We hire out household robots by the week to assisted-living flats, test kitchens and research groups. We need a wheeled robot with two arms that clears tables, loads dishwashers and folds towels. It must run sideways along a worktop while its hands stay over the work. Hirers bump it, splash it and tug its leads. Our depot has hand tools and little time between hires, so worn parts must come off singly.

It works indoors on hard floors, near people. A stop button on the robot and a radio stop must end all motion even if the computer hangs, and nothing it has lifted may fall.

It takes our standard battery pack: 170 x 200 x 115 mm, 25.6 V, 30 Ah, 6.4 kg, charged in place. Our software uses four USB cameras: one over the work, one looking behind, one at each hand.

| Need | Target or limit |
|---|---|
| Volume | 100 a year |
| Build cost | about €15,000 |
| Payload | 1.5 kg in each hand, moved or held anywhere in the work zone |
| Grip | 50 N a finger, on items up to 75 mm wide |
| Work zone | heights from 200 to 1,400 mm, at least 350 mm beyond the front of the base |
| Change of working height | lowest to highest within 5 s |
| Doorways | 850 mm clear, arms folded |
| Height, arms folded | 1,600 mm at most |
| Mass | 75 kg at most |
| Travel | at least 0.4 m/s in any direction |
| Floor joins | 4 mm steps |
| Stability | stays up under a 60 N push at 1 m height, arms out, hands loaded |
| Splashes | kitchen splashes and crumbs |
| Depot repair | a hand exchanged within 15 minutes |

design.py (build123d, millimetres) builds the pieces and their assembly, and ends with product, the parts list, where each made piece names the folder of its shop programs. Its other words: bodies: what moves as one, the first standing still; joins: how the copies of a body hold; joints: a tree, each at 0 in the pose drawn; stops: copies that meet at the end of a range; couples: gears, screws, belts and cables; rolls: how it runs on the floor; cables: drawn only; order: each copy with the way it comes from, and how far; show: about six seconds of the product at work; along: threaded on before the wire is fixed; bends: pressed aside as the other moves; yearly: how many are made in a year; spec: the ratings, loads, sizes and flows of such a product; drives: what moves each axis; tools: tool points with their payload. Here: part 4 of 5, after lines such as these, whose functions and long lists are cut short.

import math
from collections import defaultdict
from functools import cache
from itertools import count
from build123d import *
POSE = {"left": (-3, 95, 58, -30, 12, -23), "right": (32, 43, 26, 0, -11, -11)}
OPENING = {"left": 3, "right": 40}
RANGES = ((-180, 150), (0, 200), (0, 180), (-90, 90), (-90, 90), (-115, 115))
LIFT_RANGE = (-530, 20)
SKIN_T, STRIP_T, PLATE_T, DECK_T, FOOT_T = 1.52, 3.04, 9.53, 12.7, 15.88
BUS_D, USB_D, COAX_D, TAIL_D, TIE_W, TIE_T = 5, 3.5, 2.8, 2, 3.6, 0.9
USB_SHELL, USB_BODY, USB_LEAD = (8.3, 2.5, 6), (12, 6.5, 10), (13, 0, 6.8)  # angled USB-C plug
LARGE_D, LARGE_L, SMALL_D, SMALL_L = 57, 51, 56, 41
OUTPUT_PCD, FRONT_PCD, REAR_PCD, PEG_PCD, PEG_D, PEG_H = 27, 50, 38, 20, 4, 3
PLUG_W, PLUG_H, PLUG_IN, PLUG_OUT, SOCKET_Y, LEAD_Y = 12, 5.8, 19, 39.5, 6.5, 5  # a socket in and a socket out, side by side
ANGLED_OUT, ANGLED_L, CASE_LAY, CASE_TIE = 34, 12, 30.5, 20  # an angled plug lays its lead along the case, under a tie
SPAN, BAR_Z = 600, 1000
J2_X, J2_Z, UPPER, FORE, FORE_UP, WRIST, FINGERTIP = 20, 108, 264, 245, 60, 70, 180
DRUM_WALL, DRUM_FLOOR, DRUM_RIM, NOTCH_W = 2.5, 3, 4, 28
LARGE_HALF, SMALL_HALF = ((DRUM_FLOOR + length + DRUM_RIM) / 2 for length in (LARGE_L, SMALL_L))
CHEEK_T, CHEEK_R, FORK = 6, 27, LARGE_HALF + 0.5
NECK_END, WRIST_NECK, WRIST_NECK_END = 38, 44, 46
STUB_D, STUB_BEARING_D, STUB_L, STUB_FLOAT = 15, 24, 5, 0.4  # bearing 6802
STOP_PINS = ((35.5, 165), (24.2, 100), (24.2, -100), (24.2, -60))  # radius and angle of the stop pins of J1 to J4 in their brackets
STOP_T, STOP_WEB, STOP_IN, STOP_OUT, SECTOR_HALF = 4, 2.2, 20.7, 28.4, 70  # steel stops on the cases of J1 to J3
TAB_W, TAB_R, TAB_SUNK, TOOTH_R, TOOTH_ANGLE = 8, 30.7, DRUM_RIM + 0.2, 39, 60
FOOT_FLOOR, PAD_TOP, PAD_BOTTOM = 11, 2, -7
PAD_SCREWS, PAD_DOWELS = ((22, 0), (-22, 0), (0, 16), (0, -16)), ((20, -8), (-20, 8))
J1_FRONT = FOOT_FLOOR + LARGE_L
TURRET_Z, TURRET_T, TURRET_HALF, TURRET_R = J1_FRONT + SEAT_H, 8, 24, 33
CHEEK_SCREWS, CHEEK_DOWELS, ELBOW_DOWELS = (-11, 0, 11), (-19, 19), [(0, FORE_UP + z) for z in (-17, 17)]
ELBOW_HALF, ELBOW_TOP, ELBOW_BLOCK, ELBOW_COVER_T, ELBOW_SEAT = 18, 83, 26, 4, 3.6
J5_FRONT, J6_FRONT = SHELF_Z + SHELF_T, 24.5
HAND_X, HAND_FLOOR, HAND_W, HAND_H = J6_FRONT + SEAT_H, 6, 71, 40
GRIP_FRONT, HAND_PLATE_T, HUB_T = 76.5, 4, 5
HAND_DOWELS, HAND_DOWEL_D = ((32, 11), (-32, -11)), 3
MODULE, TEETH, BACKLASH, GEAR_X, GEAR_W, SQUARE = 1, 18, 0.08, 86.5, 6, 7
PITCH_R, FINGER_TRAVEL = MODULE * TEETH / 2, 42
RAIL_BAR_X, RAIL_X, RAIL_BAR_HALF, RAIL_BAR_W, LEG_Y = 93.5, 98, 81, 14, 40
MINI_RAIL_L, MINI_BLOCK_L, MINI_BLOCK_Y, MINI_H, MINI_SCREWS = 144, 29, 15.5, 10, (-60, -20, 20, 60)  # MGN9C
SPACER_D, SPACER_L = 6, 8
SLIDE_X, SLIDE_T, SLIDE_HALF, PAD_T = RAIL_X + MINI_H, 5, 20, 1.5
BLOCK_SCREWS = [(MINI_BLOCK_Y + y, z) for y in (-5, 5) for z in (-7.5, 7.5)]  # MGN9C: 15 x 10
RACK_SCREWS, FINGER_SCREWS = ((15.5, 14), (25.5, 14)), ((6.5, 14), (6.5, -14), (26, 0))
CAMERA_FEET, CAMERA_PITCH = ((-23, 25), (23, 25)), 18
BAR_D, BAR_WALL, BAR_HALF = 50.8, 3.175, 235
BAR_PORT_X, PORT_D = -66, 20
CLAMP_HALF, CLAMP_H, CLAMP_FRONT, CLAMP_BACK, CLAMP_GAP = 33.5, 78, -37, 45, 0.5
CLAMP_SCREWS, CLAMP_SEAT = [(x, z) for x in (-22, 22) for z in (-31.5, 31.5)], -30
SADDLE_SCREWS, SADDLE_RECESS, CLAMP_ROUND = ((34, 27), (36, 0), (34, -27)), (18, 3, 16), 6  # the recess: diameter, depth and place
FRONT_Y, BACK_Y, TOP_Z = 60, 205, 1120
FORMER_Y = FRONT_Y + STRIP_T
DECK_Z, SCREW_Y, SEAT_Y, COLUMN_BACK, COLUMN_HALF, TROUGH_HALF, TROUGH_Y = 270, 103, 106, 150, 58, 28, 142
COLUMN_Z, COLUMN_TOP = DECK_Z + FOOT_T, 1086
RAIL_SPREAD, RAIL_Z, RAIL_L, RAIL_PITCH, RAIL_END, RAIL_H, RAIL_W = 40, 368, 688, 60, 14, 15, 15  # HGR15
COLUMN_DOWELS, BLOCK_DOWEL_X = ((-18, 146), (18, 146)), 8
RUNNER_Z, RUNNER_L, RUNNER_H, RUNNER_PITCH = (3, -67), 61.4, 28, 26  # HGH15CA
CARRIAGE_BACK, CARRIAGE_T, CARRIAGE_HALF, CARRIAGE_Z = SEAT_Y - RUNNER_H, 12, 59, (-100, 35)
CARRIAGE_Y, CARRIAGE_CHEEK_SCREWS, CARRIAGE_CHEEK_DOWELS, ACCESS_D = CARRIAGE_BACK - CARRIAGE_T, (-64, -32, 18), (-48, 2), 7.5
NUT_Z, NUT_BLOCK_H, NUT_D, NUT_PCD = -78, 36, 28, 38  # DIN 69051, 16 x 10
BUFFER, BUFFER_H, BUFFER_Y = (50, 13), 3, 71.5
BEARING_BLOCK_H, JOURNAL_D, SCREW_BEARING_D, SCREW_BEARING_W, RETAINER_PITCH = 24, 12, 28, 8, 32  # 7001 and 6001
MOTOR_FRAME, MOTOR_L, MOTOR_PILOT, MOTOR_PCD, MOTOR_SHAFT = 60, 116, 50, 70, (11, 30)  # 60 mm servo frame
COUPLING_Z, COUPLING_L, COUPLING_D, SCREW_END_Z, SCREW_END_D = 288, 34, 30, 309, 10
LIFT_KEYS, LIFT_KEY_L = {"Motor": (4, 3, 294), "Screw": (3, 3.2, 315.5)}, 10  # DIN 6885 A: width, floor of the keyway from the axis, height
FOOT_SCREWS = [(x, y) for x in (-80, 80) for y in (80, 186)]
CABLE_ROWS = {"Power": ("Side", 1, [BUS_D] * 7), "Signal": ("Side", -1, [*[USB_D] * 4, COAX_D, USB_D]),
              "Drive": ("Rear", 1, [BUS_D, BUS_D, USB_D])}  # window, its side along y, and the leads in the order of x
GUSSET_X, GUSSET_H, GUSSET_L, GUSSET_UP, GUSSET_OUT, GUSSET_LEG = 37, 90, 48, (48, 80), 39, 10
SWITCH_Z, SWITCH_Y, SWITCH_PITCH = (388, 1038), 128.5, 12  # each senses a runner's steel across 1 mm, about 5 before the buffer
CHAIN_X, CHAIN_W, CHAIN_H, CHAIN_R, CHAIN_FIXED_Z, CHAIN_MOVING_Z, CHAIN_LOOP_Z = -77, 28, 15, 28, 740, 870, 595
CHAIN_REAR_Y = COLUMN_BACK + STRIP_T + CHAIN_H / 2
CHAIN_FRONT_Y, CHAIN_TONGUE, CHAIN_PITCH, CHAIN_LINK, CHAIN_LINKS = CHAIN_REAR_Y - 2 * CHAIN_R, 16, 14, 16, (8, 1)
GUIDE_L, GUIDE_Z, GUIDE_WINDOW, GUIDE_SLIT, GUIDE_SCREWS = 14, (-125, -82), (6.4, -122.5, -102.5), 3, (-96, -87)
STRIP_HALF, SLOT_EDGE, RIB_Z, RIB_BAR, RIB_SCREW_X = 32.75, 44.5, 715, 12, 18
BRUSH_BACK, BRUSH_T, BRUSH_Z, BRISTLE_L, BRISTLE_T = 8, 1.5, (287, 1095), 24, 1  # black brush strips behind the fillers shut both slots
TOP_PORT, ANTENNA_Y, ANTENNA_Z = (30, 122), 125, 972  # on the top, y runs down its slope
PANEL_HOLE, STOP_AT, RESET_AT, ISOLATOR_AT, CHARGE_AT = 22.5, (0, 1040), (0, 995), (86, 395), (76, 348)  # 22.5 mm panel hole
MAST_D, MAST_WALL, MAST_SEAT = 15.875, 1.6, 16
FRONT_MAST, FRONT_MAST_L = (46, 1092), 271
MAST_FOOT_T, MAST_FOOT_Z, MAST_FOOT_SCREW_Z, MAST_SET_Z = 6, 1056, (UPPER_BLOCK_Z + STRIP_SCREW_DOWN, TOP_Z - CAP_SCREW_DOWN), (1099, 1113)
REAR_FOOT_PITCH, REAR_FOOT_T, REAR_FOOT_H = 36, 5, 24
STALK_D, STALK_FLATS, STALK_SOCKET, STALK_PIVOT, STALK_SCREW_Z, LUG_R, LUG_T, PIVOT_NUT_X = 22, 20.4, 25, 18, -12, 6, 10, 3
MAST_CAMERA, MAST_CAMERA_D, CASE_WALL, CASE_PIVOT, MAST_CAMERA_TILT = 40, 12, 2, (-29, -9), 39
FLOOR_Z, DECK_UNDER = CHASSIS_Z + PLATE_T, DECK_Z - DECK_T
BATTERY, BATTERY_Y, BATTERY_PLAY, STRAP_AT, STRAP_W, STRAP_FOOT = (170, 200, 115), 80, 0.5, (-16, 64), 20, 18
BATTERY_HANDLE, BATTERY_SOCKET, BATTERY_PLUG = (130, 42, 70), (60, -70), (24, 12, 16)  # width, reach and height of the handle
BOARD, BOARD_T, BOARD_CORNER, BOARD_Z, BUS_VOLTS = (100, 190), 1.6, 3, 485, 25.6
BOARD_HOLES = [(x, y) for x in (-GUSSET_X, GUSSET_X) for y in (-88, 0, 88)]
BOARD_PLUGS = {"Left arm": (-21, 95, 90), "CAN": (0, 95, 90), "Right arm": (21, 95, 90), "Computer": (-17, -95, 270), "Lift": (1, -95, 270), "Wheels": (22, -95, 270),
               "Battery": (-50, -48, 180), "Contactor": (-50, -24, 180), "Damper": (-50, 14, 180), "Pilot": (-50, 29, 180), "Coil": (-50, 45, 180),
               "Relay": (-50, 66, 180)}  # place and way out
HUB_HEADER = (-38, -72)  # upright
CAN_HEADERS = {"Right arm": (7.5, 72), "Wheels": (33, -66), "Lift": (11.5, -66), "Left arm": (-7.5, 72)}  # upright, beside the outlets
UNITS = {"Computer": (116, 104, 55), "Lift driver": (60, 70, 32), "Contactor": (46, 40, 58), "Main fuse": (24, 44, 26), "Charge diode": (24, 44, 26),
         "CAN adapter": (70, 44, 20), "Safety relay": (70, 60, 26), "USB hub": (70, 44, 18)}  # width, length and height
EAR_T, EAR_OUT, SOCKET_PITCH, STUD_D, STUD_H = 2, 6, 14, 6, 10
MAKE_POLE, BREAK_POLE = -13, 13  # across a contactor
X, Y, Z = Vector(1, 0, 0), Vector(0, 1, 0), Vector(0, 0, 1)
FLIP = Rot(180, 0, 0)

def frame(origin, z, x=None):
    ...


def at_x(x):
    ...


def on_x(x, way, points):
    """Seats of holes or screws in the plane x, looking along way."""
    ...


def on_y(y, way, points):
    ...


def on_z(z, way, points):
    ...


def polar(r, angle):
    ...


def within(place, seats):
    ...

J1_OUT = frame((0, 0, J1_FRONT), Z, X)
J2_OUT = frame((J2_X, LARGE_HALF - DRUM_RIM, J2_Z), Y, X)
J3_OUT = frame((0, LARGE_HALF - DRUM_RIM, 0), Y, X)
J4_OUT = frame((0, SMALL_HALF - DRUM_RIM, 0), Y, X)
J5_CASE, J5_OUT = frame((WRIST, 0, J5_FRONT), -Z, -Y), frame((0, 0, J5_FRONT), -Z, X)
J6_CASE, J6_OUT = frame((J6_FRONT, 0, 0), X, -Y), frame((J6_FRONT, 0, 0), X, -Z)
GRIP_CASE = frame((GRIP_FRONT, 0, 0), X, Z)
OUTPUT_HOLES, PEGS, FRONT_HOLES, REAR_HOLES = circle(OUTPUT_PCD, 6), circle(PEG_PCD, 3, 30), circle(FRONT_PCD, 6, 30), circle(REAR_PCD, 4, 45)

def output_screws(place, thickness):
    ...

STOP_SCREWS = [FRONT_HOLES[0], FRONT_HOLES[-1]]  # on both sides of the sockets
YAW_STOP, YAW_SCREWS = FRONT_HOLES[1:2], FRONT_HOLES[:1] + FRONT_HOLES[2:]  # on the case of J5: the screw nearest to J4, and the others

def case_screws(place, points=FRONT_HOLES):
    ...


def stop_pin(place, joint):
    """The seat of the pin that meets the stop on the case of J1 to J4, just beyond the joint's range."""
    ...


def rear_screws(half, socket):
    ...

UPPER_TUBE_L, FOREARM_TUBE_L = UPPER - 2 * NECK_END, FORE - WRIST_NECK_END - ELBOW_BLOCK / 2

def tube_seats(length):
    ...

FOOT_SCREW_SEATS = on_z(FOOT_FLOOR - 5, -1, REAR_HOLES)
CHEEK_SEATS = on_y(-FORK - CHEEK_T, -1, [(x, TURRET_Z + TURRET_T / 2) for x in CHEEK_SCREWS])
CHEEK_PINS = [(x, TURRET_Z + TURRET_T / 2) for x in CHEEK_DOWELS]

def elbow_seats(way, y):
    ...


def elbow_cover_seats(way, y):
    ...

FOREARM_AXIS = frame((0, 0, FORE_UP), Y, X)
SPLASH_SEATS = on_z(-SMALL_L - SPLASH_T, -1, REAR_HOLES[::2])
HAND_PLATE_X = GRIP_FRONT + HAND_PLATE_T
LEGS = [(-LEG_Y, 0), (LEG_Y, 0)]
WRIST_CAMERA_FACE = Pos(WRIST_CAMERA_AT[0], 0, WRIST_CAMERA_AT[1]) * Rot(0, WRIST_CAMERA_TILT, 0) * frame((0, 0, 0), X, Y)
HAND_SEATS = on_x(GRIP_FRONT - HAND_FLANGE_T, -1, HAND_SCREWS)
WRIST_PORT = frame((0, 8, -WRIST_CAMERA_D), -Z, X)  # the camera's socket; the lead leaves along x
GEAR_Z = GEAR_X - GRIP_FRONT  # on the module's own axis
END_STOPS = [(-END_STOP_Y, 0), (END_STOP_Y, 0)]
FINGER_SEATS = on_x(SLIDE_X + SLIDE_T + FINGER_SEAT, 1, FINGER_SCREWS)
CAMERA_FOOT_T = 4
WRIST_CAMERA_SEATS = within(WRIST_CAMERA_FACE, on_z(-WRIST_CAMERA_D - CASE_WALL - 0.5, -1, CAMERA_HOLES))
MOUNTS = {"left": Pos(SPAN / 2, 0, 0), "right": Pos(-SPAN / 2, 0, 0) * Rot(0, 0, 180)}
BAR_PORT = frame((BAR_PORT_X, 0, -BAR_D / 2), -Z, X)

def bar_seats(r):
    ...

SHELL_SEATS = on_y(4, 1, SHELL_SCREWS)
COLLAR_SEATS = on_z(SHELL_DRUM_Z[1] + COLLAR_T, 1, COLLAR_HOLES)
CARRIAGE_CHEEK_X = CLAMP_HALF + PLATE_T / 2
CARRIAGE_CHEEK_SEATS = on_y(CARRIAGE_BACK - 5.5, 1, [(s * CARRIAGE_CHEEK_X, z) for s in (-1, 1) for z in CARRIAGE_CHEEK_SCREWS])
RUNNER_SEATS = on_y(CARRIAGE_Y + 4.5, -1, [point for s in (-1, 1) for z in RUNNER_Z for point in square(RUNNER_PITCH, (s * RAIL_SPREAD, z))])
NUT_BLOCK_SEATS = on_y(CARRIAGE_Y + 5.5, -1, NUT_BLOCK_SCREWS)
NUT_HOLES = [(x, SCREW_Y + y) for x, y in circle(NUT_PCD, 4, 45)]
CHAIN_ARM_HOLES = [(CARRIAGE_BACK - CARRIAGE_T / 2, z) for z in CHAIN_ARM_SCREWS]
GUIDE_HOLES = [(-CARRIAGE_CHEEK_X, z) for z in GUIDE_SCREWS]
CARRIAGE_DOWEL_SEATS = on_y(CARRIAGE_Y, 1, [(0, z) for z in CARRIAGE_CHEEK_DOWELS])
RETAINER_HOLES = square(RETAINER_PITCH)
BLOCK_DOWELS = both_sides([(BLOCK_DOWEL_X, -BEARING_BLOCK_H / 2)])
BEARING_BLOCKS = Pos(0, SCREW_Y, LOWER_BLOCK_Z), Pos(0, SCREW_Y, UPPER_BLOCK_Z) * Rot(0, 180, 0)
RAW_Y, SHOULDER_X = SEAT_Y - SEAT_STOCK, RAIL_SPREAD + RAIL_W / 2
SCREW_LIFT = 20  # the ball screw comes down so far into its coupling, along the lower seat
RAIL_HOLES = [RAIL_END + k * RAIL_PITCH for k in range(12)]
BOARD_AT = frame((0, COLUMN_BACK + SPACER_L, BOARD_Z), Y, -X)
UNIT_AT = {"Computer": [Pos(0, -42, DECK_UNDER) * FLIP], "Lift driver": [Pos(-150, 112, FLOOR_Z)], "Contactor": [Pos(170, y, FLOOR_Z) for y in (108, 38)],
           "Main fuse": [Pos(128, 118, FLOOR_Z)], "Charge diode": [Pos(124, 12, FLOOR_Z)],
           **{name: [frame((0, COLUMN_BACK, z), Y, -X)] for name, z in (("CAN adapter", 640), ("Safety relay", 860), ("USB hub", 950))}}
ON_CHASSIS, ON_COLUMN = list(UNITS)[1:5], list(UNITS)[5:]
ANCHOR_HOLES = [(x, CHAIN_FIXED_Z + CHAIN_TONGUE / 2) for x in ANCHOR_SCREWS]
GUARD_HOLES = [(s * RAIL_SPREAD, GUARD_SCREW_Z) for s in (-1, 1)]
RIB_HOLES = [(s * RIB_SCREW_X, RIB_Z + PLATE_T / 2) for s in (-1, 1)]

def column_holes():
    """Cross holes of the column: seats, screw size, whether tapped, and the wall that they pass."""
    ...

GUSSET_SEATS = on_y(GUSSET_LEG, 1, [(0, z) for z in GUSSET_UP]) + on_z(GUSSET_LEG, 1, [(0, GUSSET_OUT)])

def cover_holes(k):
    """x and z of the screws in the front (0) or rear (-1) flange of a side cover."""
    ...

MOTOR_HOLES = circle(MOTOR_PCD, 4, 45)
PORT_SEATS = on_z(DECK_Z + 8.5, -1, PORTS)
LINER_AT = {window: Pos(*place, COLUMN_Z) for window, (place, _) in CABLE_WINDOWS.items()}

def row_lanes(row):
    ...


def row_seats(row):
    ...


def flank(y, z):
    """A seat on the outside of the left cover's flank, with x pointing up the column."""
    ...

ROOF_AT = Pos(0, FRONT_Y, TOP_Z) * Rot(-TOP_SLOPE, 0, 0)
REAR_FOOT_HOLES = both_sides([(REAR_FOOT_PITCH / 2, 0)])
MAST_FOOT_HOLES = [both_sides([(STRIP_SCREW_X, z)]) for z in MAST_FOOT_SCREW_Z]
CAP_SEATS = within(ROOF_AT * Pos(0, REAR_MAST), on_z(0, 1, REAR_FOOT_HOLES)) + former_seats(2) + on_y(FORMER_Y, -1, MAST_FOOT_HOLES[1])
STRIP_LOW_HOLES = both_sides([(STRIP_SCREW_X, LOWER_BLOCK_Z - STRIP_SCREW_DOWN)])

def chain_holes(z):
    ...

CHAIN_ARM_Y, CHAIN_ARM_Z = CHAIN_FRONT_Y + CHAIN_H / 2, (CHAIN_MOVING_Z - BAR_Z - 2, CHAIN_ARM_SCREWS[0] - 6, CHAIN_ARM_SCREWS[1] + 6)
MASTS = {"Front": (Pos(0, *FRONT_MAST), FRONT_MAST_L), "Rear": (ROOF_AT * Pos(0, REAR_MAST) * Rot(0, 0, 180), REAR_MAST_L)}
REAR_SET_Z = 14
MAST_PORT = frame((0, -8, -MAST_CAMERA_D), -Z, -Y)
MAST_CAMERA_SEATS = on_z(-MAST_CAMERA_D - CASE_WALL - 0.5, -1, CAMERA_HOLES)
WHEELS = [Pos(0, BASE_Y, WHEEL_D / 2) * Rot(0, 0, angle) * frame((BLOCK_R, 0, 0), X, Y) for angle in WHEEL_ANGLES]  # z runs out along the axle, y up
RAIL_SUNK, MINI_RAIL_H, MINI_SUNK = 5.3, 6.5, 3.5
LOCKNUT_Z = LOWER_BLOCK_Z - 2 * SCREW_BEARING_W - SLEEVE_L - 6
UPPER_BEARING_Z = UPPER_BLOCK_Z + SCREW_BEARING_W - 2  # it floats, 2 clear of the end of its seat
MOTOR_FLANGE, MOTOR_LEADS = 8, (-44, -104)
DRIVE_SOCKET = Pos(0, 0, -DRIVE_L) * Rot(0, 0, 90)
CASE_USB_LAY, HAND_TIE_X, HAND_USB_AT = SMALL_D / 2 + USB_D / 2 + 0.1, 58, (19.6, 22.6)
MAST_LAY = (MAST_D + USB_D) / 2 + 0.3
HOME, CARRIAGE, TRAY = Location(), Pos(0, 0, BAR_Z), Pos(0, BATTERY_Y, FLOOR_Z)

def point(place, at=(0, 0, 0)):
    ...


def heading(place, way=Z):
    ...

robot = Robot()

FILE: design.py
def build_lift():
    r = robot
    axis, holes_in_column = Pos(0, SCREW_Y, 0), column_holes()
    r.aside("ball screw")
    screw, nut = r.copy("Ball screw", axis, "screw"), r.copy("Ball nut", CARRIAGE * axis * Pos(0, 0, NUT_Z), "carriage")
    r.step([screw, nut])
    r.put("Nut block", CARRIAGE, Z, 170, "carriage")
    r.screws("cap", 5, 20, on_z(NUT_Z - 10, -1, NUT_HOLES), CARRIAGE, "carriage")
    r.put("Bearing retainer", BEARING_BLOCKS[0], -Z, 70)
    for k in (1, 2):  # back to back, preloaded by the locknut
        r.bearing("Thrust bearing", BEARING_BLOCKS[0] * Pos(0, 0, -k * SCREW_BEARING_W), -Z, 70, "screw", "base", shaft=screw)
    lower = r.put("Bearing block", BEARING_BLOCKS[0], -Z, 70)
    r.screws("button", 4, 10, on_z(STRIP_T, 1, RETAINER_HOLES), BEARING_BLOCKS[0])
    r.put("Bearing sleeve", axis * Pos(0, 0, LOCKNUT_Z + 6), -Z, 50, "screw")
    r.put("Locknut", axis * Pos(0, 0, LOCKNUT_Z), -Z, 40, "screw")
    r.put("Screw key", axis, -Y, 10, "screw")
    r.bearing("Top bearing", axis * Pos(0, 0, UPPER_BEARING_Z), Z, 20, "screw", "base", shaft=screw)
    screw_group = r.set_aside()

    # Dowels place the left cheek; the saddle is screwed to it, and the right cheek to the saddle before it is tightened on the plate
    r.aside("carriage")
    r.body = "carriage"
    for way in (1, -1):
        cheek = r.put("Carriage cheek", place := CARRIAGE * Pos(way * CARRIAGE_CHEEK_X, 0, 0), X * way, 30)
        if way > 0:
            r.in_slot[way] += r.dowels("Dowel", within(place, CARRIAGE_DOWEL_SEATS), cheek)
            plate = r.put("Carriage plate", CARRIAGE, Y, 15)
            r.put("Bar saddle", CARRIAGE, -X, 100)
        r.screws("button", 6, 20, on_x(way * (CLAMP_HALF + PLATE_T), way, SADDLE_SCREWS), CARRIAGE, finish="stainless steel")
        r.in_slot[way] += [cheek, *r.screws("cap", 5, 16, [seat for seat in CARRIAGE_CHEEK_SEATS if seat.position.X * way > 0], CARRIAGE)]
    r.body = "base"
    carriage_group = r.set_aside()

    r.aside("column")
    column = r.put("Column", HOME)
    r.dowels("Dowel", on_z(COLUMN_Z, -1, COLUMN_DOWELS), column)
    foot = r.put("Column foot", HOME, -Z, 20)
    r.screws("cap", 8, 25, PORT_SEATS)
    for way in (-1, 1):
        r.put("Gusset", gusset := Pos(way * GUSSET_X, COLUMN_BACK, COLUMN_Z), Y, 60)
        r.screws("cap", 5, 16, GUSSET_SEATS[:2], gusset)
        r.screws("cap", 5, 20, GUSSET_SEATS[2:], gusset)
    motor_at = axis * Pos(0, 0, DECK_Z)
    r.step(motor := [r.copy("Lift motor", motor_at), r.copy("Lift motor shaft", motor_at, "screw")], HOME, -Z, 40)
    r.screws("cap", 4, 16, on_z(-MOTOR_FLANGE, -1, MOTOR_HOLES), motor_at)
    r.put("Motor key", axis, -Y, 10, "screw")
    r.put("Coupling", axis * Pos(0, 0, COUPLING_Z), Z, 20, "screw")
    on_keys = [on_y(-floor - width - 6, -1, [(0, z)]) for width, floor, z in LIFT_KEYS.values()]
    r.screws("set", 4, 6, on_keys[0], axis, "screw")
    for way in (-1, 1):
        rail = frame((way * RAIL_SPREAD, SEAT_Y, RAIL_Z), Z, -X)
        r.put("Lift rail", rail, Y, 20)
        r.screws("cap", 4, 16, on_y(RAIL_H - RAIL_SUNK, 1, [(0, z) for z in RAIL_HOLES]), rail)
        for z in sorted(RUNNER_Z):
            r.put("Lift runner", rail * Pos(0, 0, BAR_Z + z - RAIL_Z), Z, 170, "carriage")
    r.step(["@" + screw_group], path=[[0, 0, SCREW_LIFT], [0, -100, 0]])
    r.screws("set", 4, 6, on_keys[1], axis, "screw")
    upper = r.put("Bearing block", BEARING_BLOCKS[1], path=[[0, 0, 25], [0, -90, 0]])
    for place, seat in zip(BEARING_BLOCKS, (lower, upper)):
        r.dowels("Dowel", within(place, on_y(TROUGH_Y - SCREW_Y, 1, BLOCK_DOWELS)), seat)
    r.screws("button", 6, 20, holes_in_column[1][0])
    r.put("Coupling guard", HOME, -Y, 40)
    r.screws("button", 4, 8, on_y(RAW_Y - SKIN_T, -1, GUARD_HOLES))
    buffers = [r.put("Buffer", place * Pos(0, BUFFER_Y - SCREW_Y, 0) * FLIP, -Z, 10, join=(seat, "glue")) for place, seat in zip(BEARING_BLOCKS, (lower, upper))]
    r.step(["@" + carriage_group], HOME, -Y, 30)
    r.body = "carriage"
    r.screws("cap", 4, 12, RUNNER_SEATS, CARRIAGE, room=80)
    r.screws("cap", 5, 16, NUT_BLOCK_SEATS, CARRIAGE)
    for way in (-1, 1):
        r.in_slot[way] += [r.put("Cable guide", guide := CARRIAGE * Pos((way + 1) * CARRIAGE_CHEEK_X, 0, 0), -Y, 20)]
        r.in_slot[way] += r.screws("button", 3, 20, on_y(CARRIAGE_Y - GUIDE_L, -1, GUIDE_HOLES), guide)
    r.put("Chain arm", CARRIAGE, -X, 40)
    r.screws("button", 3, 8, on_x(-CARRIAGE_HALF - STRIP_T, -1, CHAIN_ARM_HOLES), CARRIAGE)
    r.body = "base"
    for z in SWITCH_Z:
        r.put("Limit switch", switch := Pos(COLUMN_HALF, SWITCH_Y, z), X, 20)
        r.screws("button", 3, 16, on_x(10, 1, [(0, s * SWITCH_PITCH / 2) for s in (-1, 1)]), switch)
    r.put("Cover rib", HOME, Y, 150)
    r.screws("button", 4, 20, on_y(COLUMN_BACK + RIB_BAR, 1, RIB_HOLES))
    r.put("Chain anchor", HOME, Y, 30)
    r.screws("button", 4, 8, on_y(COLUMN_BACK + STRIP_T, 1, ANCHOR_HOLES))
    r.step([r.copy("Drag chain fixed end", Pos(CHAIN_X, CHAIN_REAR_Y, CHAIN_FIXED_Z))], HOME, Z, 150)
    r.put("Drag chain moving end", Pos(CHAIN_X, CHAIN_FRONT_Y, CHAIN_MOVING_Z), -X, 40, "carriage")
    r.screws("button", 3, 5, on_y(COLUMN_BACK + STRIP_T + 2, 1, chain_holes(CHAIN_FIXED_Z)))
    r.screws("button", 3, 5, on_y(CHAIN_ARM_Y - 2, -1, chain_holes(CHAIN_MOVING_Z)), body="carriage")
    r.step([r.copy("Spacer", BOARD_AT * Pos(x, y, -SPACER_L)) for x, y in BOARD_HOLES], HOME, Y, 20)
    r.put("Power board", BOARD_AT, Z, 30)
    r.screws("button", 3, 16, on_z(BOARD_T, 1, BOARD_HOLES), BOARD_AT)
    r.units(ON_COLUMN, 40)
    r.bring(HOME, Z, 140)
    r.screws("cap", 8, 30, on_z(COLUMN_Z, 1, FOOT_SCREWS))
    for window, place in LINER_AT.items():
        r.put(f"{window} liner", place, Z, 45, join=(foot, "snap"))
    for row, (window, _, _) in CABLE_ROWS.items():
        r.put(f"{row} clamp", LINER_AT[window], Z, 25)
        r.tapping_screws(row_seats(row), LINER_AT[window], 20)

    r.joint("lift", "slide", "base", "carriage", CARRIAGE * Pos(0, CARRIAGE_BACK, 0), Z, LIFT_RANGE)
    r.joint("lift screw", "hinge", "base", "screw", BEARING_BLOCKS[0], Z)
    r.couples.append({"follows": "lift screw", "drive": "lift", "ratio": -36, "between": [screw, nut], "unit": True})
    r.drives.append({"joint": "lift", "by": motor, "rated": 360, "peak": 1080, "speed": 150, "brake": True})
    r.stops += [{"joint": "lift", "at": at, "between": [plate, buffer]} for at, buffer in zip(LIFT_RANGE, buffers)]


def camera_face(mast_top):
    return mast_top * Pos(0, 0, STALK_PIVOT) * Rot(90 + MAST_CAMERA_TILT, 0, 0) * Pos(0, -CASE_PIVOT[0], -CASE_PIVOT[1])


MAST_TIES = (53, 198)


def build_covers():
    r, bright = robot, dict(finish="stainless steel")
    r.put("Front strip", HOME, Z, 850)  # down between the saddle and the carriage plate
    r.screws("button", 4, 10, on_y(FRONT_Y, -1, STRIP_LOW_HOLES), **bright)
    r.aside("top cap")
    cap = r.put("Top cap", HOME)
    for seat in CAP_SEATS:
        r.put("Clinch nut", seat * Pos(0, 0, -STRIP_T) * FLIP, Z, 6, join=(cap, "press"))
    r.put("Top grommet", ROOF_AT * Pos(*TOP_PORT), Z, 20, join=(cap, "snap"))
    r.put("Rear mast foot", MASTS["Rear"][0], Z, 20)
    r.screws("button", 4, 12, on_z(REAR_FOOT_T, 1, REAR_FOOT_HOLES), MASTS["Rear"][0], **bright)
    r.bring(HOME, Z, 50)
    r.put("Front mast foot", HOME, -Y, 20)
    r.screws("button", 4, 16, on_y(FRONT_Y - MAST_FOOT_T, -1, MAST_FOOT_HOLES[0] + MAST_FOOT_HOLES[1]), **bright)
    for way, turn in ((-1, 180), (1, 0)):
        r.aside("filler")
        filler = r.put("Front filler", Pos(0, FORMER_Y - SKIN_T / 2, 0) * Rot(0, 0, turn))
        brush = r.put("Slot brush", Pos(0, FORMER_Y + BRUSH_T / 2, 0) * Rot(0, 0, turn), Y * way, 10, join=(filler, "glue"))
        r.bring(HOME, path=[[0, -4, 0], [80 * way, 0, 0]])
        r.bends += [[brush, copy] for copy in r.in_slot[way]]

    def fasten(side, cover, way):
        r.put(f"{side} cover rim", HOME, Z, 20, join=(cover, "glue"))
        for y, facing, k in ((FRONT_Y, -1, 0), (BACK_Y, 1, -1)):
            r.screws("button", 4, 10, on_y(y, facing, [(way * x, z) for x, z in cover_holes(k)]), **bright)

    right = r.put("Right cover", HOME, path=[[0, 0, 2], [-120, 0, 0]])
    r.aside("rear panel")
    r.put("Rear panel", HOME)
    for name, seat in zip(("Stop button", "Reset button", "Isolator", "Charge socket"), on_y(BACK_Y, 1, [STOP_AT, RESET_AT, ISOLATOR_AT, CHARGE_AT])):
        r.put(name, seat, Z, 40)
        r.put("Panel nut", seat * Pos(0, 0, -SKIN_T - 4), -Z, 35)
    r.bring(HOME, path=[[0, 0, 2], [0, 50, 0]])
    fasten("Right", right, -1)
    r.aside("left cover")  # it comes last: the rear panel is wired from this side
    left = r.put("Left cover", HOME)
    r.put("Antenna", antenna := flank(ANTENNA_Y, ANTENNA_Z), Z, 15)
    r.put("Antenna nut", antenna * Pos(0, 0, -SKIN_T - 2), -Z, 12)
    r.bring(HOME, path=[[0, 0, 2], [120, 0, 0]])
    fasten("Left", left, 1)
    for name, (place, length) in MASTS.items():
        top = place * Pos(0, 0, length)
        tube = r.put(f"{name} mast", place, Z, 55)
        if name == "Front":
            r.screws("set", 4, 5, on_y(FRONT_MAST[0] - MAST_D / 2 - 5, -1, [(0, z) for z in MAST_SET_Z]))
        else:
            r.screws("set", 4, 5, on_y(-MAST_D / 2 - 5, -1, [(0, REAR_SET_Z)]), place)
        r.put("Camera stalk", top, Z, 30)
        r.screws("button", 3, 25, on_x(-STALK_FLATS / 2, -1, [(0, STALK_SCREW_Z)]), top)
        r.put("Stalk nut", top * frame((STALK_FLATS / 2, 0, STALK_SCREW_Z), X), Z, 10)
        r.aside("mast camera")
        r.put("Camera case", face := camera_face(top))
        r.step([camera := r.copy("Mast camera", face), r.copy("Mast camera lens", face)], face, Z, 20)
        r.screws("button", 3, 6, MAST_CAMERA_SEATS, face)
        r.put("Pivot nut", face * at_x(PIVOT_NUT_X).location * Pos(*CASE_PIVOT), Z, 10)
        r.bring(top, X, 40)
        r.screws("button", 4, 20, on_x(-LUG_T, -1, [(0, STALK_PIVOT)]), top)
        r.put("Camera plug", face * MAST_PORT, Z, 12, join=(camera, "press"))
        for down in MAST_TIES:
            r.put("Mast tie", top * Pos(0, 0, -down), join=(tube, "tie"), in_place="tied")


def build_crossbar():
    r = robot
    r.body = "carriage"
    r.aside("crossbar")
    bar = r.put("Crossbar", CARRIAGE)
    r.put("Bar grommet", CARRIAGE * BAR_PORT, Z, 15, join=(bar, "snap"))
    for mount in within(CARRIAGE, MOUNTS.values()):
        pad = r.put("Arm mount", mount, X, 50)
        r.screws("button", 5, 10, bar_seats(BAR_D / 2), mount)
        r.dowels("Foot dowel", within(mount, on_z(PAD_TOP, 1, PAD_DOWELS)), pad)
    r.bring(HOME, -Y, 60)
    r.put("Bar cap", CARRIAGE, -Y, 40)
    r.screws("cap", 5, 40, on_y(CLAMP_SEAT, -1, CLAMP_SCREWS), CARRIAGE, finish="stainless steel")
    r.put("Lock knob", CARRIAGE * frame((0, CLAMP_FRONT, 0), -Y), Z, 20)


def link_frames(side):
    """Shoulder, upper arm, forearm, wrist, roll link and hand: each has x along the link and its origin on its own joint."""
    q = POSE[side]
    shoulder = CARRIAGE * Pos(MOUNTS[side].position) * Rot(0, 0, q[0] - 90)
    upper = shoulder * Pos(J2_X, 0, J2_Z) * Rot(0, q[1], 0)
    fore = upper * Pos(-UPPER, 0, 0) * Rot(0, -q[2], 0)
    wrist = fore * Pos(FORE, 0, FORE_UP) * Rot(0, -q[3], 0)
    roll = wrist * Pos(WRIST, 0, 0) * Rot(0, 0, q[4])
    return shoulder, upper, fore, wrist, roll, roll * Rot(q[5], 0, 0)


LINKS = ("shoulder", "upper arm", "forearm", "wrist", "roll link", "hand")
AXES = (Z, Y, -Y, -Y, Z, X)
J1_CASE = frame((0, 0, J1_FRONT), Z, -X)
J2_CUP, J3_CUP, J4_CUP = frame((0, 0, 0), Y, -X), frame((-UPPER, 0, 0), Y, X), frame((FORE, 0, FORE_UP), Y, -X)
IN_LARGE_CUP, IN_SMALL_CUP = Pos(0, 0, LARGE_HALF - DRUM_RIM), Pos(0, 0, SMALL_HALF - DRUM_RIM) * Rot(0, 0, 90)
UPPER_TIES, FORE_TIES = (-70, -194), (100, 170)  # all but the first on the forearm hold both leads of the nearest module

def build_arm(side):
    r, mount = robot, CARRIAGE * MOUNTS[side]
    shoulder, upper, fore, wrist, roll, hand = frames = link_frames(side)
    names = ["carriage", *(f"{side} {link}" for link in LINKS), f"{side} pinion"]
    plugs = []

    def module(n, case, output, travel=65, way=Z, **more):
        """The module of joint n; the gripper's is the seventh."""
        size, length = ("Large", LARGE_L) if n <= 3 else ("Small", SMALL_L)
        parts = [r.copy(f"{size} module", case), r.copy(f"{size} module output", output, names[1 if n == 2 else n])]
        r.step(parts, case, way, travel, **more)
        plugs.append((case * Pos(0, 0, -length), r.body, parts[0]))
        # Ratings are the module's own; the gripper's driver is set to 0.9 N m, which is 50 N on each finger
        r.drives.append({"joint": f"{side} J{n}" if n < 7 else f"{side} grip", "by": parts, "rated": 12 if n <= 3 else 3, "peak": 36 if n <= 3 else 7,
                         "speed": 315 if n in (3, 4) else 286 if n < 7 else 540})

    def pin(n, output, bracket):
        r.put("Stop pin", stop_pin(output, n), Z, 10, join=(bracket, "press"))

    def stop(name, place, screws):
        r.put(name, place, Z, 10)
        r.screws("button", 3, 8, on_z(STOP_WEB, 1, screws), place)

    r.body = "carriage"
    r.aside("arm foot")
    r.put("Arm foot", mount)
    r.put("Mount collar", mount, Z, 30)
    module(1, mount * J1_CASE, shoulder * J1_OUT)
    r.screws("cap", 3, 10, FOOT_SCREW_SEATS, mount)
    stop("Stop ring", CARRIAGE * Pos(mount.position.X, 0, J1_FRONT) * Rot(0, 0, TOOTH_ANGLE + 180), FRONT_HOLES)
    r.plug_in("Module plug", plugs[0][0], plugs[0][2], (-1, 1))
    r.bring(HOME, Z, 40)
    r.screws("cap", 5, 16, on_z(PAD_BOTTOM, -1, PAD_SCREWS), mount)
    r.put("Mount shell B", mount, -Y, 50)
    r.put("Mount cap", mount, Y, 45)
    r.put("Mount shell A", mount, Y, 50)
    r.tapping_screws(SHELL_SEATS, mount, 50)
    r.tapping_screws(COLLAR_SEATS, mount, 35)

    r.body = names[1]
    r.aside("shoulder")
    bracket = r.put("Shoulder bracket", shoulder)
    pin(1, shoulder * J1_OUT, bracket)
    pin(2, shoulder * J2_OUT, bracket)
    r.dowels("Dowel", within(shoulder, on_y(-FORK, -1, CHEEK_PINS)), bracket)
    r.bring(HOME, Z, 15)
    r.screws("sunk", 3, 12, output_screws(J1_OUT, TURRET_T), shoulder)

    r.body = names[2]
    r.aside("upper arm")
    upper_tube = r.put("Upper arm tube", tube := upper * J2_CUP * Pos(NECK_END, 0, 0))
    for n, cup, output in ((2, upper * J2_CUP, shoulder * J2_OUT), (3, upper * J3_CUP, fore * J3_OUT)):
        cup_copy = r.put("Joint housing", cup, -X, 30)
        module(n, cup * IN_LARGE_CUP, output)
        r.screws("sunk", 3, 8, rear_screws(LARGE_HALF, 0), cup)
        stop("Stop sector", cup * IN_LARGE_CUP, STOP_SCREWS)
        r.bearing("Cheek bearing", cup * Pos(0, 0, -FORK - STUB_L), -Z, 10, names[2], names[1] if n == 2 else names[3], shaft=cup_copy)
    r.screws("button", 4, 8, tube_seats(UPPER_TUBE_L), tube)
    r.bring(shoulder, -Y, 80)
    r.body = names[1]
    r.screws("sunk", 3, 10, output_screws(J2_OUT, CHEEK_T), shoulder)
    r.put("Shoulder cheek", shoulder, -Y, 12)
    r.screws("button", 4, 12, CHEEK_SEATS, shoulder)

    r.body = names[3]
    r.aside("forearm")
    fore_tube = r.put("Forearm tube", tube := fore * FOREARM_AXIS * Pos(ELBOW_BLOCK / 2, 0, 0))
    elbow = r.put("Elbow block", fore, -X, 30)
    r.dowels("Dowel", within(fore, on_y(FORK, 1, ELBOW_DOWELS) + on_y(-FORK, -1, ELBOW_DOWELS)), elbow)
    r.put("Wrist housing", cup := fore * J4_CUP, -X, 30)
    r.screws("button", 4, 8, tube_seats(FOREARM_TUBE_L), tube)
    module(4, cup * IN_SMALL_CUP, wrist * J4_OUT, 55)
    r.screws("sunk", 3, 8, rear_screws(SMALL_HALF, 90), cup)
    stop_radius, stop_angle = FRONT_PCD / 2, STOP_PINS[3][1]  # two screw heads on the case stop the light wrist
    r.screws("cap", 3, 6, on_z(0, 1, [polar(stop_radius, stop_angle + turn) for turn in (-120, 120)]), fore * Pos(FORE, 0, FORE_UP) * J4_OUT)
    plate = r.put("Elbow drive plate", fore, Y, 12)
    r.screws("button", 4, 10, elbow_seats(1, FORK + ELBOW_SEAT), fore)
    pin(3, fore * J3_OUT, plate)
    r.bring(fore, Y, 80)
    r.screws("sunk", 3, 10, output_screws(J3_OUT, CHEEK_T), fore)
    r.put("Elbow support plate", fore, -Y, 12)
    r.screws("button", 4, 10, elbow_seats(-1, FORK + ELBOW_SEAT), fore)
    for turn in (0, 180):
        r.put("Elbow cover", cover := fore * Rot(0, 0, turn), Y, 10)
        r.screws("sunk", 3, 8, elbow_cover_seats(1, FORK + CHEEK_T + ELBOW_COVER_T), cover)

    r.body = names[4]
    r.aside("wrist")
    bracket = r.put("Pitch bracket", wrist)
    pin(4, wrist * J4_OUT, bracket)
    module(5, wrist * J5_CASE, roll * J5_OUT, 25, -Z)
    r.screws("sunk", 3, 8, case_screws(J5_CASE, YAW_SCREWS), wrist)
    r.screws("cap", 3, 10, case_screws(J5_CASE, YAW_STOP), wrist)
    r.put("Splash cap", wrist * J5_CASE, -Z, 15)
    r.screws("sunk", 3, 8, SPLASH_SEATS, wrist * J5_CASE)
    r.bring(wrist, Y, 70)
    r.screws("sunk", 3, 10, output_screws(J4_OUT, CHEEK_T), wrist)

    r.body = names[5]
    r.put("Yaw bracket", roll, -Z, 70)
    r.screws("sunk", 3, 10, output_screws(J5_OUT, CHEEK_T), roll)
    r.aside("roll drive")
    module(6, roll * J6_CASE, hand * J6_OUT, way=None)
    r.put("Rest cap", roll * J6_CASE, -Z, 15)
    r.screws("sunk", 3, 8, SPLASH_SEATS, roll * J6_CASE)
    r.bring(path=[heading(roll, -X * 10), heading(roll, -Z * 70)])
    r.screws("sunk", 3, 8, case_screws(J6_CASE, FRONT_HOLES[1:-1]), roll)
    r.screws("cap", 3, 10, case_screws(J6_CASE, STOP_SCREWS), roll)

    r.body = names[6]
    r.aside("gripper body")
    body_copy = r.put("Gripper body", hand)
    r.dowels("Hand dowel", within(hand, on_x(GRIP_FRONT, 1, HAND_DOWELS)), body_copy)
    r.bring(hand, X, 15)
    r.screws("sunk", 3, 10, output_screws(J6_OUT, HAND_FLOOR), hand)
    turn = math.degrees(OPENING[side] / PITCH_R)
    pinion_at = hand * GRIP_CASE * Rot(0, 0, -turn)
    r.aside("hand")
    r.put("Gripper plate", hand)
    module(7, hand * GRIP_CASE, pinion_at, 15, -Z)
    r.screws("sunk", 3, 8, case_screws(GRIP_CASE), hand)
    r.body = names[7]
    r.put("Pinion hub", pinion_at, Z, 10)
    r.screws("sunk", 3, 10, output_screws(HOME, HUB_T), pinion_at)
    pinion = r.put("Pinion", pinion_at, Z, 10)
    r.put("Pinion washer", pinion_at * Pos(0, 0, GEAR_Z + GEAR_W), Z, 5)
    r.screws("button", 4, 10, on_z(GEAR_Z + GEAR_W + 0.8, 1, [(0, 0)]), pinion_at)
    r.body = names[6]
    r.put("Rail bar", hand, X, 20)
    r.screws("sunk", 3, 10, on_x(GRIP_FRONT, -1, LEGS), hand)
    rail = frame((RAIL_X, 0, 0), Y, Z)
    r.put("Finger rail", hand * rail * Pos(0, 0, -MINI_RAIL_L / 2), Y, 10)
    r.screws("cap", 3, 8, on_x(RAIL_X + MINI_RAIL_H - MINI_SUNK, 1, [(y, 0) for y in MINI_SCREWS]), hand)
    fingers = [(f"{side} finger {k}", hand * Rot(angle, 0, 0) * Pos(0, OPENING[side], 0)) for k, angle in ((1, 0), (2, 180))]
    runners = [r.put("Finger runner", at * Pos(0, MINI_BLOCK_Y, 0) * rail, Z, 75, name) for name, at in fingers]
    end_stops = [r.put("Spacer", hand * seat, Z, 15) for seat in on_x(RAIL_X, 1, END_STOPS[::-1])]
    r.screws("button", 3, 12, on_x(RAIL_X + SPACER_L, 1, END_STOPS), hand)
    pads = []
    for (name, at), runner, end_stop in zip(fingers, runners, end_stops):
        r.body = name
        r.aside("slide")
        r.put("Finger slide", at)
        rack = r.put("Rack", at, -X, 10)
        r.screws("sunk", 3, 25, on_x(SLIDE_X + SLIDE_T, 1, RACK_SCREWS), at)
        r.bring(at, Z, 55)
        r.screws("sunk", 3, 8, on_x(SLIDE_X + SLIDE_T, 1, BLOCK_SCREWS), at)
        r.aside("finger")
        finger = r.put("Finger", at)
        pads.append(r.put("Finger pad", at, -Y, 5, join=(finger, "glue")))
        r.bring(at, X, 80)
        r.screws("cap", 3, 10, FINGER_SEATS, at)
        r.joint(name, "slide", names[6], name, at * Pos(RAIL_X, MINI_BLOCK_Y, 0), Y, (-OPENING[side], FINGER_TRAVEL - OPENING[side]))
        r.couples.append({"follows": name, "drive": f"{side} grip", "ratio": math.radians(PITCH_R), "between": [rack, pinion]})
        r.stops.append({"joint": name, "at": FINGER_TRAVEL - OPENING[side], "between": [runner, end_stop]})
    r.stops += [{"joint": name, "at": -OPENING[side], "between": pads[::way]} for (name, _), way in zip(fingers, (1, -1))]
    r.body = names[6]
    r.aside("wrist camera")
    r.put("Camera bracket", hand)
    r.step([camera := r.copy("Wrist camera", face := hand * WRIST_CAMERA_FACE), r.copy("Wrist camera lens", face)], face, Z, 20)
    r.screws("button", 3, 6, WRIST_CAMERA_SEATS, hand)
    r.bring(hand, Z, 40)
    r.screws("button", 3, 8, on_x(HAND_PLATE_X + CAMERA_FOOT_T, 1, CAMERA_FEET), hand)
    r.bring(hand, X, 50)
    r.screws("cap", 3, 8, HAND_SEATS, hand, room=40)

    r.put("Camera plug", face * WRIST_PORT, Z, 12, join=(camera, "press"))
    for n, (place, body, case) in enumerate(plugs[1:], 2):
        r.plug_in("Module plug" if n < 5 else "Angled plug", place, case, (-1, 1) if n < 7 else (1,), body, from_back=n < 4)
    r.plugs[side] = plugs
    ties = [("Plug tie", upper * frame((x, 0, 0), X, -Y), names[2], upper_tube) for x in UPPER_TIES]
    ties += [(name, fore * frame((x, 0, FORE_UP), -X, -Y), names[3], fore_tube) for name, x in zip(("Link tie", "Plug tie"), FORE_TIES)]
    ties += [(name, place * Pos(0, 0, CASE_TIE), body, case) for name, (place, body, case) in zip(("Yaw tie", "Roll tie"), plugs[4:])]
    for name, place, body, holder in [*ties, ("Hand tie", hand * frame((HAND_TIE_X, 0, 0), X, Y), names[6], body_copy)]:
        r.put(name, place, body=body, join=(holder, "tie"), in_place="tied")

    for n, (place, axis, limits, q) in enumerate(zip(frames, AXES, RANGES, POSE[side]), 1):
        centre = place * Pos(*{1: (0, 0, J1_FRONT), 5: (0, 0, J5_FRONT), 6: (J6_FRONT, 0, 0)}.get(n, (0, 0, 0)))
        r.joint(f"{side} J{n}", "hinge", names[n - 1], names[n], centre, axis, (limits[0] - q, limits[1] - q))
    r.joint(f"{side} grip", "hinge", names[6], names[7], hand * Pos(GRIP_FRONT, 0, 0), -X, (-turn, math.degrees(FINGER_TRAVEL / PITCH_R) - turn))
    r.tools.append({"on": body_copy, "at": point(hand, (FINGERTIP - 20, 0, 0)), "payload_kg": 1.5})


# ---------------------------------------------------------------- cables

BEND = 3.5  # bend radius over cable diameter
CHAIN_BAND, POLE_PITCH, SMALL_POLE_PITCH = 2.5, 10.9, 7.2  # XT90 and XT60
ROOF = FLOOR_Z + SKIN_T + BATTERY[2]  # the top of the battery
BUNDLE = {("left", BUS_D): (2.7, 2.3), ("right", BUS_D): (-2.7, 2.3), ("left", USB_D): (2.2, -2.1), ("right", USB_D): (-2.2, -2.1)}  # side by side in the chain
STACK = dict(zip(BUNDLE, (-118.6, -113.4, -109, -105.3)))  # one above the other in the guide


def via(body, place, at, way):
    return [body, point(place, at), heading(place, Vector(way).normalized())]


def route(corners, r, body="base", place=HOME, aside=(0, 0, 0)):
    """Straight runs between corners, joined by bends of radius r; aside is carried round the bends."""
    corners, aside = [Vector(corner) for corner in corners], Vector(aside)
    ways = [(b - a).normalized() for a, b in zip(corners, corners[1:])]
    spots = [(corners[0] + aside, ways[0])]
    for corner, u, v in zip(corners[1:], ways, ways[1:]):
        reach = r * math.tan(math.radians(angle := u.get_angle(v)) / 2)
        spots.append((corner - u * reach + aside, u))
        aside = aside.rotate(Axis((0, 0, 0), u.cross(v)), angle)
        spots.append((corner + v * reach + aside, v))
    spots.append((corners[-1] + aside, ways[-1]))
    return [via(body, place, *spot) for k, spot in enumerate(spots) if not k or (spot[0] - spots[k - 1][0]).length > 1]


def cable(d, through, finish="black rubber"):
    robot.cables.append({"d": d, "finish": finish, "through": through})


def leave(terminal, straight):
    """The two corners of a cable that leaves a terminal along its z."""
    return [terminal.position, (terminal * Pos(0, 0, straight)).position]


def wire(d, start, corners, end, finish="black rubber"):
    """A fixed cable; start and end are a terminal and the straight run in front of it."""
    cable(d, route([*leave(*start), *corners, *leave(*end)[::-1]], BEND * d), finish)


def board_plug(name, side=0, pitch=POLE_PITCH):
    x, y, angle = BOARD_PLUGS[name]
    return BOARD_AT * Pos(x, y, BOARD_T + BUS_D / 2) * Rot(0, 0, angle) * frame((-3, side * pitch / 2, 0), X)


def unit_socket(name, side, k, copy=0):
    w, _, h = UNITS[name]
    return UNIT_AT[name][copy] * frame((side * (w / 2 - 3), k * SOCKET_PITCH, h / 2), X * side)


def unit_stud(name, side, copy=0, pole=0):
    return UNIT_AT[name][copy] * Pos(pole, side * UNITS[name][1] / 3.5, UNITS[name][2] + STUD_H)


def stud_link(first, second, finish):
    """A straight link between two studs."""
    start, end = (stud.position - Z * 4 for stud in (first, second))
    clear = (end - start).normalized() * STUD_D / 2
    cable(BUS_D, route([start + clear, end - clear], 0), finish)


def coil_lead(copy, side):
    return UNIT_AT["Contactor"][copy] * frame((UNITS["Contactor"][0] / 2, side * SOCKET_PITCH / 2, 30), X)


def panel_pin(at, side):
    return frame((at[0], BACK_Y - 32, at[1] + side * 5), -Y)


def plug_lead(place, side, angled=False):
    return place * (Pos(CASE_LAY, side * LEAD_Y, ANGLED_L) if angled else frame((PLUG_OUT, side * LEAD_Y, 3), X))


def camera_lead(port):
    return port * frame(USB_LEAD, X)


def lane(row, k, *heights):
    """Corners of an upright run through a clamp and its window."""
    return [(LINER_AT[CABLE_ROWS[row][0]] * Pos(*row_lanes(row)[k], z - COLUMN_Z)).position for z in heights]


def lay_power_cables():
    red = "#a01818 rubber"
    plug = Pos(BATTERY_SOCKET[0], BATTERY_Y + BATTERY_SOCKET[1], ROOF)
    minus, plus = (plug * Pos(way * POLE_PITCH / 2, 0, BATTERY_PLUG[2]) for way in (-1, 1))
    wire(BUS_D, (plus, 22), [(96, 70, 186)], (unit_stud("Main fuse", -1), 100), red)
    wire(BUS_D, (unit_stud("Main fuse", 1), 80), lane("Power", 2, 190, 322), (panel_pin(ISOLATOR_AT, -1), 24), red)
    wire(BUS_D, (panel_pin(ISOLATOR_AT, 1), 25), [], (board_plug("Battery", -1), 39), red)
    wire(BUS_D, (minus, 22), [(56, 60, 186), *lane("Power", 1, 180, 322)], (board_plug("Battery", 1), 29))

    # The make poles lie in series between battery and motor rail, the break poles in series between motor rail and damping resistor
    make, rest = ([unit_stud("Contactor", side, copy, pole) for copy in (0, 1) for side in (1, -1)] for pole in (MAKE_POLE, BREAK_POLE))
    wire(BUS_D, (board_plug("Contactor", 1), 51), lane("Power", 3, 410, 190), (make[0], 46), red)
    wire(BUS_D, (board_plug("Contactor", -1), 58), lane("Power", 4, 410, 204), (make[3], 50), red)
    wire(BUS_D, (board_plug("Damper", 1, SMALL_POLE_PITCH), 64), lane("Power", 5, 410, 212), (rest[0], 64))
    wire(BUS_D, (board_plug("Damper", -1, SMALL_POLE_PITCH), 71), lane("Power", 6, 410, 226), (make[1], 84), red)
    for first, second, finish in ((make[1], make[2], red), (make[3], rest[3], red), (rest[2], rest[1], "black rubber")):
        stud_link(first, second, finish)
    wire(USB_D, (board_plug("Coil"), 50), [*lane("Signal", 5, 515, 238), (200, 110, 215)], (coil_lead(0, 1), 15))
    wire(USB_D, (coil_lead(0, -1), 14), [], (coil_lead(1, 1), 14))

    wire(BUS_D, (panel_pin(CHARGE_AT, -1), 24), [*lane("Power", 0, 312, 168), (102, 79, 158)], (unit_stud("Charge diode", 1), 60))
    wire(BUS_D, (unit_stud("Charge diode", -1), 88), [], (plug * frame((BATTERY_PLUG[0] / 2, 0, BATTERY_PLUG[2] / 2), X), 14))
    wire(USB_D, (board_plug("Pilot"), 25), [(76, 134, 510)], (panel_pin(CHARGE_AT, 1), 36))
    wire(USB_D, (BOARD_AT * Pos(*HUB_HEADER, BOARD_T + 6), 29), [(30, 194, 620), (30, 194, 780), (-48, 186, 900)], (unit_socket("USB hub", 1, -1), 18))


def lay_base_cables():
    wire(USB_D, (board_plug("Relay"), 50), [(80, 162, 720), (60, 163, 800)], (unit_socket("Safety relay", -1, -1), 28))
    wire(USB_D, (unit_socket("Safety relay", -1, 1), 28), [(60, 186, 920), (58, 186, 1001), (24, 157, 1012)], (panel_pin(STOP_AT, 1), 16))
    wire(USB_D, (panel_pin(STOP_AT, -1), 16), [], (panel_pin(RESET_AT, 1), 16))
    wire(USB_D, (unit_socket("Safety relay", -1, 0), 33), [(67, 167, 780), (65, 166, 690)], (unit_socket("CAN adapter", -1, 1), 33))
    wire(USB_D, (board_plug("CAN"), 23), [(-52, 163, 595)], (unit_socket("CAN adapter", 1, 0), 31))
    for name, (x, y) in CAN_HEADERS.items():  # each outlet's lead has a tail with its CAN pair
        corners = (x, y, BOARD_T + 6), (x, y, BOARD_T + 20), (BOARD_PLUGS[name][0], math.copysign(BOARD[1] / 2 - 6, y), BOARD_T + 20)
        cable(TAIL_D, route([*((BOARD_AT * Pos(*corner)).position for corner in corners), (board_plug(name) * Pos(0, 0, 4)).position], BEND * TAIL_D))

    wheels = [wheel * DRIVE_SOCKET for wheel in WHEELS]
    wire(BUS_D, (board_plug("Wheels"), 30), lane("Drive", 0, 322, 240), (plug_lead(wheels[0], -1), 54))
    wire(BUS_D, (plug_lead(wheels[0], 1), 62), [(-30, 154, 178), (-96, 134, 190), (-98, 30, 192)], (plug_lead(wheels[1], -1), 58))
    wire(BUS_D, (plug_lead(wheels[1], 1), 48), [(-70, 40, 170), (100, 44, 170)], (plug_lead(wheels[2], -1), 64))
    wire(BUS_D, (board_plug("Lift"), 30), [*lane("Drive", 1, 322, 215), (-24, 162, 215), (-110, 146, 215), (-205, 132, 170)], (unit_socket("Lift driver", -1, 1), 28))
    motor = [frame((-MOTOR_FRAME / 2 - 3, SCREW_Y, DECK_Z + z), -X) for z in MOTOR_LEADS]
    wire(BUS_D, (motor[0], 178), [], (unit_socket("Lift driver", -1, 0), 34))
    wire(USB_D, (motor[1], 165), [], (unit_socket("Lift driver", -1, -1), 21))
    low, high = (frame((COLUMN_HALF + 5, SWITCH_Y + 6, z), Y) for z in SWITCH_Z)
    wire(USB_D, (low, 15), [(64, 146, 358), *lane("Signal", 0, 318, 208), (40, 148, 208), (-60, 148, 205), (-108, 126, 190)], (unit_socket("Lift driver", 1, 1), 13))
    wire(USB_D, (high, 14), [(78, 160, 982), (74, 130, 690), *lane("Signal", 1, 560, 200), (40, 146, 200), (-60, 142, 198), (-108, 112, 177)],
         (unit_socket("Lift driver", 1, 0), 13))
    wire(USB_D, (board_plug("Computer"), 30), [*lane("Drive", 2, 322, 222), (56, 140, 222), (76, 20, 230)], (unit_socket("Computer", 1, -1), 21))
    wire(USB_D, (unit_socket("USB hub", -1, -1), 36), [(70, 156, 720), (70, 154, 660), *lane("Signal", 2, 560, 230), (84, 20, 230)], (unit_socket("Computer", 1, 0), 29))
    wire(USB_D, (unit_socket("CAN adapter", -1, 0), 50), [*lane("Signal", 3, 560, 230), (92, 20, 230)], (unit_socket("Computer", 1, 1), 37))
    antenna = flank(ANTENNA_Y, ANTENNA_Z) * Pos(0, 0, -9) * FLIP
    wire(COAX_D, (antenna, 12), [(84, 122, 750), (84, 122, 690), *lane("Signal", 4, 560, 214), (60, 52, 214), (-50, 52, 214), (-76, 20, 230)], (unit_socket("Computer", -1, -1), 21))


def lay_mast_cables():
    for k, (name, (place, length)) in enumerate(MASTS.items()):
        face, port = camera_face(place * Pos(0, 0, length)), ROOF_AT * Pos(TOP_PORT[0] + (3 - 6 * k), TOP_PORT[1])
        inside = route([*leave(unit_socket("USB hub", -1, k), 22 - 6 * k), (52 - 6 * k, 170, 1024), (port * Pos(0, 0, -30)).position, port.position], BEND * USB_D)
        loop = [via("base", ROOF_AT, *spot) for spot in MAST_LOOPS[name]]
        up = [via("base", place, (0, MAST_LAY, length - down), Z) for down in MAST_TIES[::-1]]
        head = [via("base", place, (0, MAST_LAY + 9, length - 10), (0, 0.1, 1)), via("base", camera_lead(face * MAST_PORT), (0, 0, 0), -Z)]
        cable(USB_D, inside + loop + up + head)


MAST_LOOPS = {"Front": [((52, 110, 20), (1, -1, 0)), ((60, 77, 10), (-0.3, -1, -0.1)), ((18, 18, 18), (-1, -1, 0.3))],
              "Rear": [((27, 102, 20), (0, -1, 0.2)), ((14, 78, 34), (-1, -0.3, 0.9))]}  # on the top


def chain_bend(start, across, out=0):
    """Down the drag chain's fixed leg from the height start, and round its bend."""
    low = CHAIN_LOOP_Z - CHAIN_R
    return route([(CHAIN_X, CHAIN_REAR_Y, start), (CHAIN_X, CHAIN_REAR_Y, low), (CHAIN_X, CHAIN_FRONT_Y, low), (CHAIN_X, CHAIN_FRONT_Y, CHAIN_LOOP_Z)], CHAIN_R, aside=(across, out, 0))


def lay_chain():
    for across in (CHAIN_BAND / 2 - CHAIN_W / 2, CHAIN_W / 2 - CHAIN_BAND / 2):
        end = via("carriage", HOME, (CHAIN_X + across, CHAIN_FRONT_Y, CHAIN_MOVING_Z - CHAIN_LINKS[1] * CHAIN_LINK), Z)
        cable(CHAIN_BAND, chain_bend(CHAIN_FIXED_Z - CHAIN_LINKS[0] * CHAIN_LINK, across) + [end], "black plastic")


def through_lift(side, d):
    """From the chain's fixed end into the crossbar."""
    across, out = BUNDLE[side, d]
    hang = chain_bend(CHAIN_FIXED_Z + CHAIN_TONGUE, across, out)
    slot, level, chain, port = -CARRIAGE_CHEEK_X, STACK[side, d], (CHAIN_X + across, CHAIN_FRONT_Y - out), (BAR_PORT_X + across, -out)
    loop = route([(*chain, CHAIN_MOVING_Z - BAR_Z - CHAIN_LINK), (*chain, level), (slot, 79, level), (slot, 38, level), (port[0], port[1] - 8, level + 29), (*port, -40), (*port, -BAR_D / 2)],
                 BEND * d, "carriage", CARRIAGE)
    way = 1 if side == "left" else -1
    return hang + loop + [via("carriage", CARRIAGE, (BAR_PORT_X + way * 24, loop[-1][1][1], 2 if d == BUS_D else -4), X * way)]


J1_LOOPS = {"left": [((-48, 26, 70), (0.6, 1, 0)), ((10, 48, 62), (1, 0, 0)), ((62, 26, 60), (1, -0.2, 0)), ((90, 46, 64), (0, 1, 0.2)), ((62, 70, 76), (-1, 0, 0.2))],
            "right": [((80, -2, 65), (1, -0.1, -0.1)), ((128, 12, 38), (0.3, 1, -0.4)), ((86, 60, 46), (-1, 0.4, 0.4))]}
J4_LEADS = {-1: [((-23, -21, 56), (-1, 0, -0.1)), ((-45, -31, 26), (-0.3, -0.2, -1))],
            1: [((-24, -21, 62), (-1, -0.2, -0.1)), ((-50, -27, 29), (-0.2, -0.1, -1))]}  # from J4
